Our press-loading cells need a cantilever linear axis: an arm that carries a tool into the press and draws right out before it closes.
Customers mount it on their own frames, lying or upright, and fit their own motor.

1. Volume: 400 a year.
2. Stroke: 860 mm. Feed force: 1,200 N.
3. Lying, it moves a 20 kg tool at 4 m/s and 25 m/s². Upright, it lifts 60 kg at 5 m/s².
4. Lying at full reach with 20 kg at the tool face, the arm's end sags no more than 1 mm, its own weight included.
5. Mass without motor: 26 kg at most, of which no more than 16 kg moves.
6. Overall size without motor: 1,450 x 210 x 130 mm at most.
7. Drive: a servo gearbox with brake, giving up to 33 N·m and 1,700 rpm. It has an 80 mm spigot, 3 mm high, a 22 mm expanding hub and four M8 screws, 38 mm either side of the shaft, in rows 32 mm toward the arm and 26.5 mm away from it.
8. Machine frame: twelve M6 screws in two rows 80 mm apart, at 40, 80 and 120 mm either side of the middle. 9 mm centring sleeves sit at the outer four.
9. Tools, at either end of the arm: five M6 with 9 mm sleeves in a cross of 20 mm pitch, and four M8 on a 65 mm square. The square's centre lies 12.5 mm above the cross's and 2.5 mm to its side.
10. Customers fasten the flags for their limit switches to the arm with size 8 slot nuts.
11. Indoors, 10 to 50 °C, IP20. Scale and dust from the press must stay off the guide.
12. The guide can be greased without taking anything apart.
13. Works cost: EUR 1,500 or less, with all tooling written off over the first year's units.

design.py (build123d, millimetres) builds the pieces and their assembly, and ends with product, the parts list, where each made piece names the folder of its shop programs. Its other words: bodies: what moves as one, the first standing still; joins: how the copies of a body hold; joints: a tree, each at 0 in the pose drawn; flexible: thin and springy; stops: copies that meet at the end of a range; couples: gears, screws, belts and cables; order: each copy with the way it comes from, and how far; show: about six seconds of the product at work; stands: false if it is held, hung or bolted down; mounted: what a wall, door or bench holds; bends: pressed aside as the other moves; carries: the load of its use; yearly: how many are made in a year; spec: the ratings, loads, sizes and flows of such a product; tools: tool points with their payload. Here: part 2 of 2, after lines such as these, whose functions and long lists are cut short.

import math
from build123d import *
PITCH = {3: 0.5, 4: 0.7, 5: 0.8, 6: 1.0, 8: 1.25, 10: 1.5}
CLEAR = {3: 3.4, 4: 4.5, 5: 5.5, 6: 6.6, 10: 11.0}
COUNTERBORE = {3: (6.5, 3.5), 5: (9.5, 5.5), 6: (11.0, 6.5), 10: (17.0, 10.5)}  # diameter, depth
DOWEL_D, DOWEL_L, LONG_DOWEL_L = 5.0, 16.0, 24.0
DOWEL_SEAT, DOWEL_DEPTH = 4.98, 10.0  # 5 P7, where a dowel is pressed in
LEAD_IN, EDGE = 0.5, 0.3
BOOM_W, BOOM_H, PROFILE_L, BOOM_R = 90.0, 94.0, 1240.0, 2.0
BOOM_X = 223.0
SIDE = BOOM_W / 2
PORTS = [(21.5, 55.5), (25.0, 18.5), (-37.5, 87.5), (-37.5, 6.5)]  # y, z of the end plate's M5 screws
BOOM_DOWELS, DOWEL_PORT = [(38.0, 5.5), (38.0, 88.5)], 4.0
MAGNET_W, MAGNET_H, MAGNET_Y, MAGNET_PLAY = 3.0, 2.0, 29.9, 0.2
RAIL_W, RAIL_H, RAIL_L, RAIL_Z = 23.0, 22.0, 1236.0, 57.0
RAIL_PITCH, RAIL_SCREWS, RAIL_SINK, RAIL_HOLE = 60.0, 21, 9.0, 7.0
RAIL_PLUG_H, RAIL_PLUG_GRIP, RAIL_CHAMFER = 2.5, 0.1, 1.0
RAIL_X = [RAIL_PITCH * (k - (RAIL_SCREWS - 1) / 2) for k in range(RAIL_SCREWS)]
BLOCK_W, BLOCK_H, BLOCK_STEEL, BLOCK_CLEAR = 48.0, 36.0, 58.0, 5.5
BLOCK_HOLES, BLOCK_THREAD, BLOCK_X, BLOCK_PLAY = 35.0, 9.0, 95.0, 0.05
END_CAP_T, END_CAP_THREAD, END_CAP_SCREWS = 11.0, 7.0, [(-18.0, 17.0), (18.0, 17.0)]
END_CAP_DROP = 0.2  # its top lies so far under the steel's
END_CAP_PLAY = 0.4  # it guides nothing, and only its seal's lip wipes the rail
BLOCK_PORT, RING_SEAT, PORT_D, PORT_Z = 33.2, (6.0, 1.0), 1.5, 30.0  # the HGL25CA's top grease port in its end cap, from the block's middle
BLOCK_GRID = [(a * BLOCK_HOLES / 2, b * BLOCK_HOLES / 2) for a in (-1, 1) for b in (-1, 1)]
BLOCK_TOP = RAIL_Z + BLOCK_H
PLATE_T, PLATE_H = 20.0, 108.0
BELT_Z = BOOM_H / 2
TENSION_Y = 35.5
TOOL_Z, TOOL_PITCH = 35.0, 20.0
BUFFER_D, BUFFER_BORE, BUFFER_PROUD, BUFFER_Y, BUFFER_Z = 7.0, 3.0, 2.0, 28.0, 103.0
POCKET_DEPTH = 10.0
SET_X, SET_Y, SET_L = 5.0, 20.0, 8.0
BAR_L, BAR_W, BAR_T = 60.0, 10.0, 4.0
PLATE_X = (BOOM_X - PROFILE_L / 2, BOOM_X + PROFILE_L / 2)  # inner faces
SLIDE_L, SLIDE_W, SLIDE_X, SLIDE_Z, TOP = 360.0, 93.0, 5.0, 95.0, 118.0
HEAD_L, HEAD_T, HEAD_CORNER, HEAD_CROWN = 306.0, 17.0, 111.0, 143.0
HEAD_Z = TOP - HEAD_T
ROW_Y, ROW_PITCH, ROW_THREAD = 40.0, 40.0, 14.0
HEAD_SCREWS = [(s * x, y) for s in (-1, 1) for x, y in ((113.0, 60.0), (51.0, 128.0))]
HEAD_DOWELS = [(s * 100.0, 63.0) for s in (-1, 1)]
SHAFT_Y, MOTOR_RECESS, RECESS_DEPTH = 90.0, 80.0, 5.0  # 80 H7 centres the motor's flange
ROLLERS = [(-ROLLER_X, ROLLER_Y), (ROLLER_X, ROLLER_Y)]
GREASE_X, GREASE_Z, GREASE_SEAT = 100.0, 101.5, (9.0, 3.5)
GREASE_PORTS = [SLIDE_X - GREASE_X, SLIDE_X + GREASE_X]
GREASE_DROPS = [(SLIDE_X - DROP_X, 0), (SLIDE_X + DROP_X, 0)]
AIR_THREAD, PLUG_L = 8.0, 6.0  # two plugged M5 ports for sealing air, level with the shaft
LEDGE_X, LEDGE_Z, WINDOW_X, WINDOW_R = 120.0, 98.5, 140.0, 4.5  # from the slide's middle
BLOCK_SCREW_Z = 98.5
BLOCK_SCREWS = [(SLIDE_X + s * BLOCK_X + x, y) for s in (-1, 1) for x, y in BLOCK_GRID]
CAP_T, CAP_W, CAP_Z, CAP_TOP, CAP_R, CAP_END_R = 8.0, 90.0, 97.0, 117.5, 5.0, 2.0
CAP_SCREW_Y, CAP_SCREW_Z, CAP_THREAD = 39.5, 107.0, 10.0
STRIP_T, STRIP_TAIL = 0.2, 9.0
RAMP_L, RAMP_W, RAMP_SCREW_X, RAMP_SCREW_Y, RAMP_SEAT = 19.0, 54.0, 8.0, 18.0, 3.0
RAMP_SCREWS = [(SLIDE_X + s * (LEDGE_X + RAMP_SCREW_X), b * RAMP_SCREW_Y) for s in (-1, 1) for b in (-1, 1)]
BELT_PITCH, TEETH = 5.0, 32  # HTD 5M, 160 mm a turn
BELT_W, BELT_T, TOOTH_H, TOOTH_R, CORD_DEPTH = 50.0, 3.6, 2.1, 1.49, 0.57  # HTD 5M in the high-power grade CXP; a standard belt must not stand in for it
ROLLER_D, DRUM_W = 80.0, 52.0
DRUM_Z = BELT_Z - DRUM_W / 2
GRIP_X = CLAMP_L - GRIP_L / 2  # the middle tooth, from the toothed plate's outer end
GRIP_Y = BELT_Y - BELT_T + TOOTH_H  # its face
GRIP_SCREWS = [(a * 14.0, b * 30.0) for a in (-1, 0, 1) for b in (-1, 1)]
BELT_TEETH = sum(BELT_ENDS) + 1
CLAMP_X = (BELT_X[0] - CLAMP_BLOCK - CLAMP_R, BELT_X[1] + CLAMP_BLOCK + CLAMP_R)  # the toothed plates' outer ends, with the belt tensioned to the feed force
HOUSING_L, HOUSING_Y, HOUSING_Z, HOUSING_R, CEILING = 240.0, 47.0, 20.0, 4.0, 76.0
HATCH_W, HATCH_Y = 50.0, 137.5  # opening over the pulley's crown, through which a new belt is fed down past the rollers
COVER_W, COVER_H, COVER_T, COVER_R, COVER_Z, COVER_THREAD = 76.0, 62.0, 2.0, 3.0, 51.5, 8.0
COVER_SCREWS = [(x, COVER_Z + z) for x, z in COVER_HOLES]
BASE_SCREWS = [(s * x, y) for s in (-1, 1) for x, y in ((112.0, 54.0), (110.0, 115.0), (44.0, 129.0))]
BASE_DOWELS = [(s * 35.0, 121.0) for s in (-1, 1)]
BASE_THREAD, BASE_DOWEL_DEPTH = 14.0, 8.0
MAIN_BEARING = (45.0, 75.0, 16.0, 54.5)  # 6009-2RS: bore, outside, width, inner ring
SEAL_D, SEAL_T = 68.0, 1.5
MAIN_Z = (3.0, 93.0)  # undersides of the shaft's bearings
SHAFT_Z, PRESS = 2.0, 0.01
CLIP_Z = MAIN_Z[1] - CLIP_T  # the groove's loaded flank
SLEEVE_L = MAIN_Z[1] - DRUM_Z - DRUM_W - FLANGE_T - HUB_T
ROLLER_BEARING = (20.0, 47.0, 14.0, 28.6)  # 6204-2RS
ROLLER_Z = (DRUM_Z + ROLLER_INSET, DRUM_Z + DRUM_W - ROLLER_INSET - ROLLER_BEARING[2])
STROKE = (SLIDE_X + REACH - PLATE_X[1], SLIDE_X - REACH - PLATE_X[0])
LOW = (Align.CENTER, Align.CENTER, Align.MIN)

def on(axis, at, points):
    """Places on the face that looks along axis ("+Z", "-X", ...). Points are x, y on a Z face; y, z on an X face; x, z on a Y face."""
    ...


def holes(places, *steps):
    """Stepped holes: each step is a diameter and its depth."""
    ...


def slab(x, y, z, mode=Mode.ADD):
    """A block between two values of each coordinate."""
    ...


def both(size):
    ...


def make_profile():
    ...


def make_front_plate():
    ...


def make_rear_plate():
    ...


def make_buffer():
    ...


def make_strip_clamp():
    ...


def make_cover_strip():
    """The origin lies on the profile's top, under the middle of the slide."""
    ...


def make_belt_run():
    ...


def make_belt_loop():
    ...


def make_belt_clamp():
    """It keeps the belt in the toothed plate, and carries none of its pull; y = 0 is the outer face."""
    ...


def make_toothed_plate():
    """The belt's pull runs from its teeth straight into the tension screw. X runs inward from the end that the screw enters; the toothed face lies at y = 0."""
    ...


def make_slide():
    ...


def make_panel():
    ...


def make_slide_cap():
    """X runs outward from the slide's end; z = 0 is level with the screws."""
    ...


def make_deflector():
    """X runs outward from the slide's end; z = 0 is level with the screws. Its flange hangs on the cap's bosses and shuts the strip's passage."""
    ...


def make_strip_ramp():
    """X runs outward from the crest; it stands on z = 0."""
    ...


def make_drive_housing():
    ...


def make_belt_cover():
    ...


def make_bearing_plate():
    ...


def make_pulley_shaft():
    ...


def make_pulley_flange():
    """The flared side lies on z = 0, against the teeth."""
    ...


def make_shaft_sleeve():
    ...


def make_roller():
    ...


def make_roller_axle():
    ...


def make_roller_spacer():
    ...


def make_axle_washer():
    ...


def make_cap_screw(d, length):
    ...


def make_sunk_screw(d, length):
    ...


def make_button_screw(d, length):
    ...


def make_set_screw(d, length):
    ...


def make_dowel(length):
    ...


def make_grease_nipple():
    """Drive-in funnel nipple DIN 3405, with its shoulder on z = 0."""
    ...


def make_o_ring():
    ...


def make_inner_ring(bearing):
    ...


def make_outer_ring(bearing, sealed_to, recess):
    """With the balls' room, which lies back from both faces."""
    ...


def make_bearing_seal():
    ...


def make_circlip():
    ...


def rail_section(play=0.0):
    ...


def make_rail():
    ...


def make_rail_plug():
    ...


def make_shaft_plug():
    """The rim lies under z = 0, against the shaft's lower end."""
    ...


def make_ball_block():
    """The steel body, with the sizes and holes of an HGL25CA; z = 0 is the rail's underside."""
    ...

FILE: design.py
def make_block_end(pierced=False):
    """Ball return cap with its end seal; X runs outward from the steel body. Its top port is shut until it is pierced."""
    top, port = BLOCK_H - END_CAP_DROP, BLOCK_PORT - BLOCK_STEEL / 2
    with BuildPart() as piece:
        with BuildSketch(Plane.YZ):
            with Locations((0, BLOCK_CLEAR)):
                RectangleRounded(BLOCK_W - 1, top - BLOCK_CLEAR, 2, align=(Align.CENTER, Align.MIN))
            add(rail_section(END_CAP_PLAY), mode=Mode.SUBTRACT)
        extrude(amount=END_CAP_T)
        holes(on("+X", END_CAP_T, END_CAP_SCREWS), (CLEAR[3], END_CAP_T))
        holes(on("+Z", top, [(port, 0)]), RING_SEAT, *[(PORT_D, top - PORT_Z)] * pierced)
        # grease channel: to the inner face, across it, and down to the ball rows on both flanks
        holes(on("-X", 0, [(0, PORT_Z)]), (PORT_D, port + PORT_D))
        slab((0, PORT_D), both(RAIL_W), (PORT_Z - PORT_D / 2, PORT_Z + PORT_D / 2), Mode.SUBTRACT)
        for s in (-1, 1):
            slab((0, PORT_D), (s * (RAIL_W / 2 - PORT_D), s * RAIL_W / 2), (BLOCK_CLEAR + PORT_D, PORT_Z), Mode.SUBTRACT)
    return piece.part


def make_magnet_strip():
    with BuildPart() as piece:
        Box(PROFILE_L - 1, MAGNET_W, MAGNET_H, align=LOW)
    return piece.part


if __name__ == "__main__":
    m6x25, m6x20, m6x12, m4x12, m4x16 = make_cap_screw(6, 25), make_cap_screw(6, 20), make_cap_screw(6, 12), make_sunk_screw(4, 12), make_sunk_screw(4, 16)
    m5x30, m10x35, m3x8, m4_set, m5_set = make_cap_screw(5, 30), make_cap_screw(10, 35), make_cap_screw(3, 8), make_set_screw(4, SET_L), make_set_screw(5, PLUG_L)
    dowel, long_dowel, buffer, bar, magnet, plug = make_dowel(DOWEL_L), make_dowel(LONG_DOWEL_L), make_buffer(), make_strip_clamp(), make_magnet_strip(), make_rail_plug()
    clamp, toothed, cap, deflector, ramp = make_belt_clamp(), make_toothed_plate(), make_slide_cap(), make_deflector(), make_strip_ramp()
    block, block_end, block_feed, m3x16, m4x8 = make_ball_block(), make_block_end(), make_block_end(pierced=True), make_button_screw(3, 16), make_button_screw(4, 8)
    nipple, o_ring = make_grease_nipple(), make_o_ring()
    flange, roller, axle, spacer, washer = make_pulley_flange(), make_roller(), make_roller_axle(), make_roller_spacer(), make_axle_washer()
    main_inner, main_outer, seal = make_inner_ring(MAIN_BEARING), make_outer_ring(MAIN_BEARING, SEAL_D, SEAL_T), make_bearing_seal()
    roller_inner, roller_outer = make_inner_ring(ROLLER_BEARING), make_outer_ring(ROLLER_BEARING, 41, 0.5)

    ends = list(zip((-1, 1), ("-X", "+X"), PLATE_X))  # the front end of the boom, then the rear
    outward = [Pos(SLIDE_X, 0, 0) * Rot(0, 0, turn) for turn in (180, 0)]  # the slide's two ends
    clamps = [Pos(x, 0, BELT_Z) * Rot(0, turn, 0) for x, turn in zip(CLAMP_X, (0, 180))]
    block_ends = [p * Pos(BLOCK_X, 0, RAIL_Z) * Rot(0, 0, turn) * Pos(BLOCK_STEEL / 2, 0, 0) for p in outward for turn in (0, 180)]  # of each block the outer, then the inner
    shaft = Pos(0, SHAFT_Y, 0)
    rollers = [Pos(x, y, 0) for x, y in ROLLERS]

    assembly = Compound(children=[
        Pos(SLIDE_X, 0, BOOM_H) * make_cover_strip(),  # Cover strip-1
        Location() * make_slide(),  # Slide-1
        Location() * make_drive_housing(),  # Drive housing-1
        Location() * make_bearing_plate(),  # Bearing plate-1
        Pos(0, HATCH_Y, COVER_Z) * Rot(-90, 0, 0) * make_belt_cover(),  # Belt cover-1
        *[p * m4x8 for p in on("+Y", HATCH_Y + COVER_T, COVER_SCREWS)],  # Cover screw
        *[p * m6x25 for p in on("+Z", TOP - COUNTERBORE[6][1], HEAD_SCREWS)],  # Head screw
        *[p * long_dowel for p in on("+Z", HEAD_Z - DOWEL_DEPTH + 1, HEAD_DOWELS)],  # Head dowel
        *[p * m6x25 for p in on("-Z", COUNTERBORE[6][1], BASE_SCREWS)],  # Bearing plate screw
        *[p * dowel for p in on("+Z", HOUSING_Z - BASE_DOWEL_DEPTH + 1, BASE_DOWELS)],  # Bearing plate dowel
        shaft * make_pulley_shaft(),  # Pulley shaft-1
        *[shaft * p * flange for p in on("-Z", DRUM_Z, [(0, 0)]) + on("+Z", DRUM_Z + DRUM_W, [(0, 0)])],  # Pulley flange
        shaft * Pos(0, 0, MAIN_Z[1] - SLEEVE_L) * make_shaft_sleeve(),  # Shaft sleeve-1
        shaft * Pos(0, 0, SHAFT_Z) * make_shaft_plug(),  # Shaft plug-1
        *[shaft * Pos(0, 0, z) * main_inner for z in MAIN_Z],  # Shaft bearing inner ring
        *[shaft * Pos(0, 0, z) * main_outer for z in MAIN_Z],  # Shaft bearing outer ring
        *[shaft * Pos(0, 0, z + up) * seal for z in MAIN_Z for up in (0.5, MAIN_BEARING[2] - SEAL_T)],  # Shaft bearing seal
        shaft * Pos(0, 0, CLIP_Z) * make_circlip(),  # Circlip-1
        *[p * Pos(0, 0, DRUM_Z) * roller for p in rollers],  # Roller
        *[p * axle for p in rollers],  # Roller axle
        *[p * Pos(0, 0, ROLLER_Z[0] + ROLLER_BEARING[2]) * spacer for p in rollers],  # Roller spacer
        *[p * Pos(0, 0, HOUSING_Z) * washer for p in rollers],  # Axle washer
        *[p * Pos(0, 0, z) * roller_inner for p in rollers for z in ROLLER_Z],  # Roller bearing inner ring
        *[p * Pos(0, 0, z) * roller_outer for p in rollers for z in ROLLER_Z],  # Roller bearing outer ring
        *[p * m6x20 for p in on("-Z", COUNTERBORE[6][1], ROLLERS)],  # Axle screw
        *[p * Pos(BLOCK_X, 0, RAIL_Z) * block for p in outward],  # Ball block
        *[p * block_end for p in block_ends[::2]],  # Ball block end cap
        *[p * block_feed for p in block_ends[1::2]],  # Ball block feed cap
        *[p * q * m3x16 for p in block_ends for q in on("+X", END_CAP_T, END_CAP_SCREWS)],  # Ball block end screw
        *[p * m6x12 for p in on("+Z", BLOCK_SCREW_Z, BLOCK_SCREWS)],  # Block screw
        *[Pos(x, y, BLOCK_TOP - (END_CAP_DROP + RING_SEAT[1]) / 2) * o_ring for x, y in GREASE_DROPS],  # O-ring
        *[p * nipple for p in on("-Y", GREASE_SEAT[1] - SLIDE_W / 2, [(x, GREASE_Z) for x in GREASE_PORTS])],  # Grease nipple
        *[p * m5_set for p in on("-Y", LEAD_IN - SLIDE_W / 2, [(0, GREASE_Z)]) + on("+Z", TOP - LEAD_IN, [(0, ROW_Y)])],  # Port plug
        *[p * q * m5_set for p in outward for q in on("+X", LEDGE_X - LEAD_IN, [(0, GREASE_Z)])],  # Grease way plug
        *[p * Pos(LEDGE_X, 0, LEDGE_Z) * ramp for p in outward],  # Strip ramp
        *[p * m3x8 for p in on("+Z", LEDGE_Z + RAMP_SEAT, RAMP_SCREWS)],  # Ramp screw
        Pos(SLIDE_X, 0, TOP) * make_panel(),  # Panel-1
        *[p * Pos(SLIDE_L / 2, 0, CAP_SCREW_Z) * deflector for p in outward],  # Deflector
        *[p * Pos(SLIDE_L / 2, 0, CAP_SCREW_Z) * cap for p in outward],  # Slide cap
        *[p * q * m4x16 for p in outward for q in on("+X", SLIDE_L / 2 + CAP_T, [(-CAP_SCREW_Y, CAP_SCREW_Z), (CAP_SCREW_Y, CAP_SCREW_Z)])],  # Cap screw
        Pos(BOOM_X, 0, 0) * make_profile(),  # Profile-1
        Pos(BOOM_X, 0, RAIL_Z) * make_rail(),  # Guide rail-1
        *[Pos(BOOM_X + x, 0, RAIL_Z + RAIL_H - RAIL_SINK) * m6x25 for x in RAIL_X],  # Rail screw
        *[Pos(BOOM_X + x, 0, RAIL_Z + RAIL_H - RAIL_PLUG_H) * plug for x in RAIL_X],  # Rail plug
        *[Pos(BOOM_X, y, BOOM_H - MAGNET_H - MAGNET_PLAY) * magnet for y in (-MAGNET_Y, MAGNET_Y)],  # Magnetic strip
        Pos(PLATE_X[0], 0, 0) * make_front_plate(),  # Front plate-1
        Pos(PLATE_X[1], 0, 0) * make_rear_plate(),  # Rear plate-1
        *[p * m5x30 for s, axis, x in ends for p in on(axis, x + s * (PLATE_T - COUNTERBORE[5][1]), PORTS)],  # End plate screw
        *[p * dowel for s, axis, x in ends for p in on(axis, x - s * (DOWEL_DEPTH - 1), BOOM_DOWELS)],  # End plate dowel
        *[p * buffer for s, axis, x in ends for p in on(axis, x - s * BUFFER_PROUD, [(-BUFFER_Y, BUFFER_Z), (BUFFER_Y, BUFFER_Z)])],  # Buffer
        Pos(0, 0, BELT_Z - BELT_W / 2) * make_belt_run(),  # Belt run-1
        Pos(0, 0, BELT_Z - BELT_W / 2) * make_belt_loop(),  # Belt loop-1
        *[p * Pos(GRIP_X, SIDE, 0) * clamp for p in clamps],  # Belt clamp
        *[p * Pos(0, GRIP_Y, 0) * toothed for p in clamps],  # Toothed plate
        *[p * q * m4x12 for p in clamps for q in on("+Y", SIDE, [(GRIP_X + x, z) for x, z in GRIP_SCREWS])],  # Clamp screw
        *[p * m10x35 for s, axis, x in ends for p in on(axis, x + s * (PLATE_T - COUNTERBORE[10][1]), [(TENSION_Y, BELT_Z)])],  # Tension screw
        *[Pos(x + s * POCKET_DEPTH / 2, 0, BOOM_H + STRIP_T) * bar for s, axis, x in ends],  # Strip clamp
        *[Pos(x + s * SET_X, y, BOOM_H + STRIP_T + BAR_T + SET_L) * m4_set for s, axis, x in ends for y in (-SET_Y, SET_Y)],  # Strip screw
    ])


def copies(name, last, first=1):
    return [f"{name}-{k}" for k in range(first, last + 1)]


def made(folder, material, finish, **more):
    return {"folder": folder, "material": material, "finish": finish, **more}


def put(names, way=None, travel=None, **more):
    step = {"put": [names] if isinstance(names, str) else names, **more}
    return step | ({"from": way, "travel": travel} if way else {})


UP, DOWN, FRONT, REAR, NEAR, FAR = [0, 0, 1], [0, 0, -1], [-1, 0, 0], [1, 0, 0], [0, -1, 0], [0, 1, 0]
ANODISED, WROUGHT, EXTRUDED, SHEET = "aluminium", "aluminium 6061-T6", "aluminium 6063-T6", "aluminium 5052-H32"
SHAFT_STEEL, AXLE_STEEL, FREE_CUTTING, STRIP_STEEL, ACETAL = "stainless steel 303", "steel C45", "free-cutting steel 11SMnPb30", "stainless spring steel 301", "acetal (POM)"
SHAFT_BEARING, BLOCK = "ball bearing 6009-2RS C3, 45 x 75 x 16", "recirculating ball block HGL25CA for a size 25 profile rail, with top grease port in the end cap"
ROLLER_BEARING_NAME = "ball bearing 6204-2RS C4, 20 x 47 x 14"
BELT = f"toothed belt HTD 5M, high-power grade CXP, 50 wide, one open length of {BELT_TEETH} teeth, {BELT_TEETH * BELT_PITCH:g} long, polychloroprene with glass cords and nylon facing"
LOCKED = " with locking patch DIN 267-28"
FEED = BELT_PITCH * TEETH / 360  # mm a degree
FEED_FORCE, TORQUE = 1200, 33  # N, and N m at the shaft
PAYLOAD = 60
TOOL_POINT = [PLATE_X[0] - PLATE_T, 0, TOOL_Z]


def shaft_bearing(k):
    return [f"Shaft bearing inner ring-{k}", f"Shaft bearing outer ring-{k}", *copies("Shaft bearing seal", 2 * k, 2 * k - 1)]


def roller_bearing(k):
    return [f"Roller bearing inner ring-{k}", f"Roller bearing outer ring-{k}"]


def roller_body(k):
    return [f"Roller-{k}", *copies("Roller bearing outer ring", 2 * k, 2 * k - 1)]


def roller_steps(k):
    return [{"group": f"roller {k}", "steps": [
        put(f"Roller-{k}"), put(roller_bearing(2 * k - 1), DOWN, 25), put(f"Roller spacer-{k}", UP, 45), put(roller_bearing(2 * k), UP, 25), put(f"Roller axle-{k}", UP, 70)]},
        put(f"@roller {k}", DOWN, 80)]


def ball_block(k):
    return [f"Ball block-{k}", f"Ball block end cap-{k}", f"Ball block feed cap-{k}", *copies("Ball block end screw", 4 * k, 4 * k - 3)]


def end_steps(k, plate, way):
    return [put(copies("End plate dowel", 2 * k, 2 * k - 1), way, 15), put(plate, way, 25), put(copies("End plate screw", 4 * k, 4 * k - 3), way, 40),
            put(copies("Buffer", 2 * k, 2 * k - 1), [-v for v in way], 12)]


def clamp_steps(k):
    return [put(f"Belt clamp-{k}", FAR, 25), put(copies("Clamp screw", 6 * k, 6 * k - 5), FAR, 18)]


# The axis is sold bare: motor, brake, encoder and limit switches are the user's, so it has no drives, cables or boards.
product = {
    "name": "Cantilever axis with toothed belt, size 90, 860 mm stroke",
    "yearly": 400,
    "pieces": {
        "Slide": made("slide", WROUGHT, "#ececec aluminium"),
        "Drive housing": made("drive_housing", WROUGHT, ANODISED),
        "Bearing plate": made("bearing_plate", WROUGHT, ANODISED),
        "Belt cover": made("belt_cover", SHEET, ANODISED),
        "Pulley shaft": made("pulley_shaft", SHAFT_STEEL, "stainless steel"),
        "Pulley flange": made("pulley_flange", FREE_CUTTING, "zinc steel"),
        "Shaft sleeve": made("shaft_sleeve", FREE_CUTTING, "zinc steel"),
        "Roller": made("roller", WROUGHT, "aluminium"),
        "Roller axle": made("roller_axle", AXLE_STEEL, "blackened steel"),
        "Roller spacer": made("roller_spacer", FREE_CUTTING, "blackened steel"),
        "Axle washer": made("axle_washer", FREE_CUTTING, "blackened steel"),
        "Strip ramp": made("strip_ramp", ACETAL, "white plastic"),
        "Panel": made("panel", "ABS", "#3a3a3c plastic"),
        "Deflector": made("deflector", "PA6", "black plastic"),
        "Slide cap": made("slide_cap", WROUGHT, ANODISED),
        "Profile": made("profile", EXTRUDED, ANODISED),
        "Front plate": made("front_plate", WROUGHT, ANODISED),
        "Rear plate": made("rear_plate", WROUGHT, ANODISED),
        "Buffer": made("buffer", "rubber CR", "black rubber"),
        "Belt clamp": made("belt_clamp", WROUGHT, ANODISED),
        "Toothed plate": made("toothed_plate", WROUGHT, ANODISED),
        "Cover strip": made("cover_strip", STRIP_STEEL, "stainless steel", flexible=True),
        "Strip clamp": made("strip_clamp", WROUGHT, ANODISED),
        # Run and loop are the travelling and the standing part of one bought belt
        "Belt run": {"bought": BELT, "material": "rubber CR", "finish": "black rubber", "grams": 200},
        "Belt loop": {"bought": BELT, "material": "rubber CR", "finish": "black rubber", "grams": 40},
        "Guide rail": {"bought": "profile rail HGR25, 1236 long, hardened and ground", "material": "bearing steel 100Cr6", "finish": "steel", "grams": 3970},
        "Ball block": {"bought": BLOCK, "material": "bearing steel 100Cr6", "finish": "steel", "grams": 390,
                       "threads": [{"male": False, "d": 6, "pitch": PITCH[6], "from": [x, y, BLOCK_H], "to": [x, y, BLOCK_H - BLOCK_THREAD]} for x, y in BLOCK_GRID]
                       + [{"male": False, "d": 3, "pitch": PITCH[3], "from": [s * BLOCK_STEEL / 2, y, z], "to": [s * (BLOCK_STEEL / 2 - END_CAP_THREAD), y, z]} for s in (-1, 1) for y, z in END_CAP_SCREWS]},
        "Ball block end cap": {"bought": BLOCK, "material": "acetal (POM)", "finish": "black plastic", "grams": 15},
        "Ball block feed cap": {"bought": BLOCK, "material": "acetal (POM)", "finish": "black plastic", "grams": 15},
        "Ball block end screw": {"bought": BLOCK, "finish": "blackened steel", "grams": 1, "threads": [{"male": True, "d": 3, "pitch": PITCH[3], "from": [0, 0, 0], "to": [0, 0, -16]}]},
        "Rail plug": {"bought": "rail hole plug C6", "material": "acetal (POM)", "finish": "black plastic", "grams": 0.3},
        "Magnetic strip": {"bought": "flexible magnetic strip 3 x 2, self-adhesive", "finish": "#2a2622 plastic", "grams": 27},
        "Shaft bearing inner ring": {"bought": SHAFT_BEARING, "material": "bearing steel 100Cr6", "finish": "steel", "grams": 85},
        "Shaft bearing outer ring": {"bought": SHAFT_BEARING, "material": "bearing steel 100Cr6", "finish": "steel", "grams": 155},
        "Shaft bearing seal": {"bought": SHAFT_BEARING, "material": "rubber NBR", "finish": "#38383a rubber", "grams": 3},
        "Roller bearing inner ring": {"bought": ROLLER_BEARING_NAME, "material": "bearing steel 100Cr6", "finish": "steel", "grams": 35},
        "Roller bearing outer ring": {"bought": ROLLER_BEARING_NAME, "material": "bearing steel 100Cr6", "finish": "steel", "grams": 72},
        "Circlip": {"bought": "internal circlip DIN 472 75 x 2.5", "material": "spring steel", "finish": "blackened steel", "flexible": True},
        "Grease nipple": {"bought": "drive-in funnel grease nipple DIN 3405, 6 mm", "finish": "zinc steel", "grams": 2},
        "O-ring": {"bought": "ORING 2.5x1.5"},
        "Shaft plug": {"bought": "push-in rubber plug for a 22 mm bore, with 28 mm rim", "material": "rubber CR", "finish": "black rubber", "grams": 5},
        "Head screw": {"bought": "ISO4762 M6x25", "finish": "zinc steel"},
        "Bearing plate screw": {"bought": "ISO4762 M6x25", "finish": "zinc steel"},
        "Rail screw": {"bought": "ISO4762 M6x25"},
        "Axle screw": {"bought": "ISO4762 M6x20" + LOCKED, "finish": "zinc steel"},
        "Block screw": {"bought": "ISO4762 M6x12" + LOCKED},
        "End plate screw": {"bought": "ISO4762 M5x30" + LOCKED, "finish": "zinc steel"},
        "Tension screw": {"bought": "ISO4762 M10x35" + LOCKED, "finish": "zinc steel"},
        "Ramp screw": {"bought": "ISO4762 M3x8" + LOCKED},
        "Cap screw": {"bought": "ISO10642 M4x16" + LOCKED, "finish": "zinc steel"},
        "Clamp screw": {"bought": "ISO10642 M4x12" + LOCKED, "finish": "zinc steel"},
        "Strip screw": {"bought": "ISO4026 M4x8" + LOCKED, "finish": "zinc steel"},
        "Port plug": {"bought": "ISO4026 M5x6" + LOCKED, "finish": "zinc steel"},
        "Grease way plug": {"bought": "ISO4026 M5x6" + LOCKED, "finish": "zinc steel"},
        "Cover screw": {"bought": "ISO7380 M4x8", "finish": "zinc steel"},
        "Head dowel": {"bought": "ISO2338 5x24"},
        "Bearing plate dowel": {"bought": "ISO2338 5x16"},
        "End plate dowel": {"bought": "ISO2338 5x16"},
    },
    # The strip travels with the boom, but its wave stays in the slide; the belt runs through its loop. Each stands on one body
    "bodies": {
        "slide": ["Slide-1"],
        "boom": ["Profile-1", "Guide rail-1", "Front plate-1", "Rear plate-1", "Cover strip-1", "Belt run-1", *copies("Rail screw", RAIL_SCREWS), *copies("Rail plug", RAIL_SCREWS),
                 *copies("Magnetic strip", 2), *copies("End plate screw", 8), *copies("End plate dowel", 4), *copies("Buffer", 4), *copies("Belt clamp", 2),
                 *copies("Toothed plate", 2), *copies("Clamp screw", 12), *copies("Tension screw", 2), *copies("Strip clamp", 2), *copies("Strip screw", 4)],
        "drive shaft": ["Pulley shaft-1", "Shaft sleeve-1", "Shaft plug-1", *copies("Pulley flange", 2), *copies("Shaft bearing inner ring", 2)],
        "front roller": roller_body(1),
        "rear roller": roller_body(2),
    },
    "joins": [
        *[[f"Shaft bearing inner ring-{k}", "Pulley shaft-1", "press"] for k in (1, 2)],
        *[[name, "Pulley shaft-1", "press"] for name in copies("Pulley flange", 2)],
        ["Shaft bearing outer ring-2", "Drive housing-1", "press"],
        ["Shaft plug-1", "Pulley shaft-1", "press"],
        *[[name, "Slide-1", "press"] for name in copies("Grease nipple", 2)],
        *[[f"Roller bearing outer ring-{k}", f"Roller-{(k + 1) // 2}", "press"] for k in (1, 2, 3, 4)],
        *[[name, "Slide-1", "press"] for name in copies("Head dowel", 2)],
        *[[name, "Drive housing-1", "press"] for name in copies("Bearing plate dowel", 2)],
        *[[name, "Profile-1", "press"] for name in copies("End plate dowel", 4)],
        *[[f"Buffer-{k}", "Front plate-1" if k < 3 else "Rear plate-1", "press"] for k in (1, 2, 3, 4)],
        *[[name, "Guide rail-1", "press"] for name in copies("Rail plug", RAIL_SCREWS)],
        *[[name, "Profile-1", "glue"] for name in copies("Magnetic strip", 2)],
    ],
    "joints": [
        {"name": "stroke", "type": "slide", "on": "slide", "moves": "boom", "at": [SLIDE_X, 0, RAIL_Z + RAIL_H / 2], "axis": REAR, "range": list(STROKE)},
        {"name": "shaft", "type": "hinge", "on": "slide", "moves": "drive shaft", "at": [0, SHAFT_Y, BELT_Z], "axis": DOWN, "range": [end / FEED for end in STROKE]},  # the boom's buffers end it
        {"name": "front roller", "type": "hinge", "on": "slide", "moves": "front roller", "at": [*ROLLERS[0], BELT_Z], "axis": UP},
        {"name": "rear roller", "type": "hinge", "on": "slide", "moves": "rear roller", "at": [*ROLLERS[1], BELT_Z], "axis": UP},
    ],
    "stops": [
        {"joint": "stroke", "at": STROKE[0], "between": ["Buffer-3", "Slide cap-2"]},
        {"joint": "stroke", "at": STROKE[1], "between": ["Buffer-1", "Slide cap-1"]},
    ],
    "couples": [
        {"follows": "stroke", "drive": "shaft", "ratio": FEED, "between": ["Belt run-1", "Pulley shaft-1"], "belt": "Belt loop-1"},
        {"follows": "front roller", "drive": "stroke", "between": ["Roller-1", "Belt run-1"], "friction": True},
        {"follows": "rear roller", "drive": "stroke", "between": ["Roller-2", "Belt run-1"], "friction": True},
    ],
    "bends": [["Cover strip-1", name] for name in copies("Strip ramp", 2) + copies("Deflector", 2)],

    "order": [
        put("Profile-1"), put("Guide rail-1", UP, 45), put(copies("Rail screw", RAIL_SCREWS), UP, 55),  # the rail is held against its datum shoulder meanwhile
        put(copies("Rail plug", RAIL_SCREWS), UP, 20), put(copies("Magnetic strip", 2), UP, 10),
        put(ball_block(2), FRONT, 550), put(ball_block(1), FRONT, 360),  # from their transport arbors onto the rail's chamfered end, in plain view
        put(copies("Toothed plate", 2), FAR, 20),
        {"group": "head", "steps": [  # built upside down, with the belt pocket open
            put("Drive housing-1"), put(copies("Bearing plate dowel", 2), DOWN, 15),
            put(shaft_bearing(2), DOWN, 95), put("Circlip-1", DOWN, 80),
            {"group": "shaft", "steps": [put("Pulley shaft-1"), put("Pulley flange-2", UP, 45), put("Shaft sleeve-1", UP, 45)]},
            put("@shaft", DOWN, 100),  # pressed into the upper bearing, whose inner ring is backed through the lip
            *roller_steps(1), *roller_steps(2),
            put(["Belt run-1", "Belt loop-1"], DOWN, 60),  # edgewise round rollers and pulley, before the lower flange goes on
            put("Pulley flange-1", DOWN, 25), put(shaft_bearing(1), DOWN, 25), put(copies("Axle washer", 2), DOWN, 15),
            put("Bearing plate-1", DOWN, 25), put(copies("Bearing plate screw", 6), DOWN, 35), put(copies("Axle screw", 2), DOWN, 30),
            put("Shaft plug-1", DOWN, 15),
            put("Belt cover-1", FAR, 10), put(copies("Cover screw", 4), FAR, 15)]},
        put("@head", FAR, 20), put(copies("O-ring", 2), UP, 10),
        {"group": "slide", "steps": [
            put("Slide-1"), put(copies("Head dowel", 2), DOWN, 30), put("Grease way plug-1", FRONT, 70), put("Grease way plug-2", REAR, 70),
            put(copies("Strip ramp", 2), UP, 20), put(copies("Ramp screw", 4), UP, 25),
            put(copies("Grease nipple", 2), NEAR, 15), put("Port plug-1", NEAR, 10), put("Port plug-2", UP, 10)]},
        put("@slide", UP, 30), put(copies("Head screw", 4), UP, 35),
        put(copies("Block screw", 8), UP, 35),  # the rail has aligned both blocks, and the slide's datum shoulders are held against them
        *clamp_steps(1), *clamp_steps(2),
        *end_steps(1, "Front plate-1", FRONT), *end_steps(2, "Rear plate-1", REAR),
        put("Tension screw-1", FRONT, 50), put("Tension screw-2", REAR, 50),
        put("Cover strip-1", in_place="threaded"), put("Panel-1", REAR, 370),
        put("Deflector-1", FRONT, 30), put("Deflector-2", REAR, 30), put("Slide cap-1", FRONT, 15), put("Slide cap-2", REAR, 15),
        put(copies("Cap screw", 2), FRONT, 20), put(copies("Cap screw", 4, 3), REAR, 20),
        put("Strip clamp-1", REAR, 15), put("Strip clamp-2", FRONT, 15), put(copies("Strip screw", 4), UP, 15),
    ],
    "show": [{"move": {"shaft": place / FEED}, "seconds": seconds} for place, seconds in ((STROKE[1], 1), (STROKE[0], 2.5), (STROKE[0] / 2, 1), (0, 1.5))],
    "tools": [{"on": "Front plate-1", "at": TOOL_POINT, "payload_kg": PAYLOAD}],
    "stands": False,
    "mounted": ["Slide-1"],
    "carries": [{"on": ["Front plate-1"], "newtons": PAYLOAD * 9.81}],
    "spec": {
        "size": [PROFILE_L + 2 * PLATE_T, HEAD_CROWN + SLIDE_W / 2, TOP],
        "grams": 23100,
        "ip": 20,
        "work": [{"drive": "shaft", "by": "motor", "out": "stroke", "travel": STROKE[1] - STROKE[0], "newtons": FEED_FORCE, "rated": 1000 * TORQUE}],  # the most that the user's motor may give
        "loads": [{"on": "Front plate-1", "newtons": FEED_FORCE, "way": REAR, "at": TOOL_POINT}, {"joint": "shaft", "newton_metres": TORQUE}],
    },
}
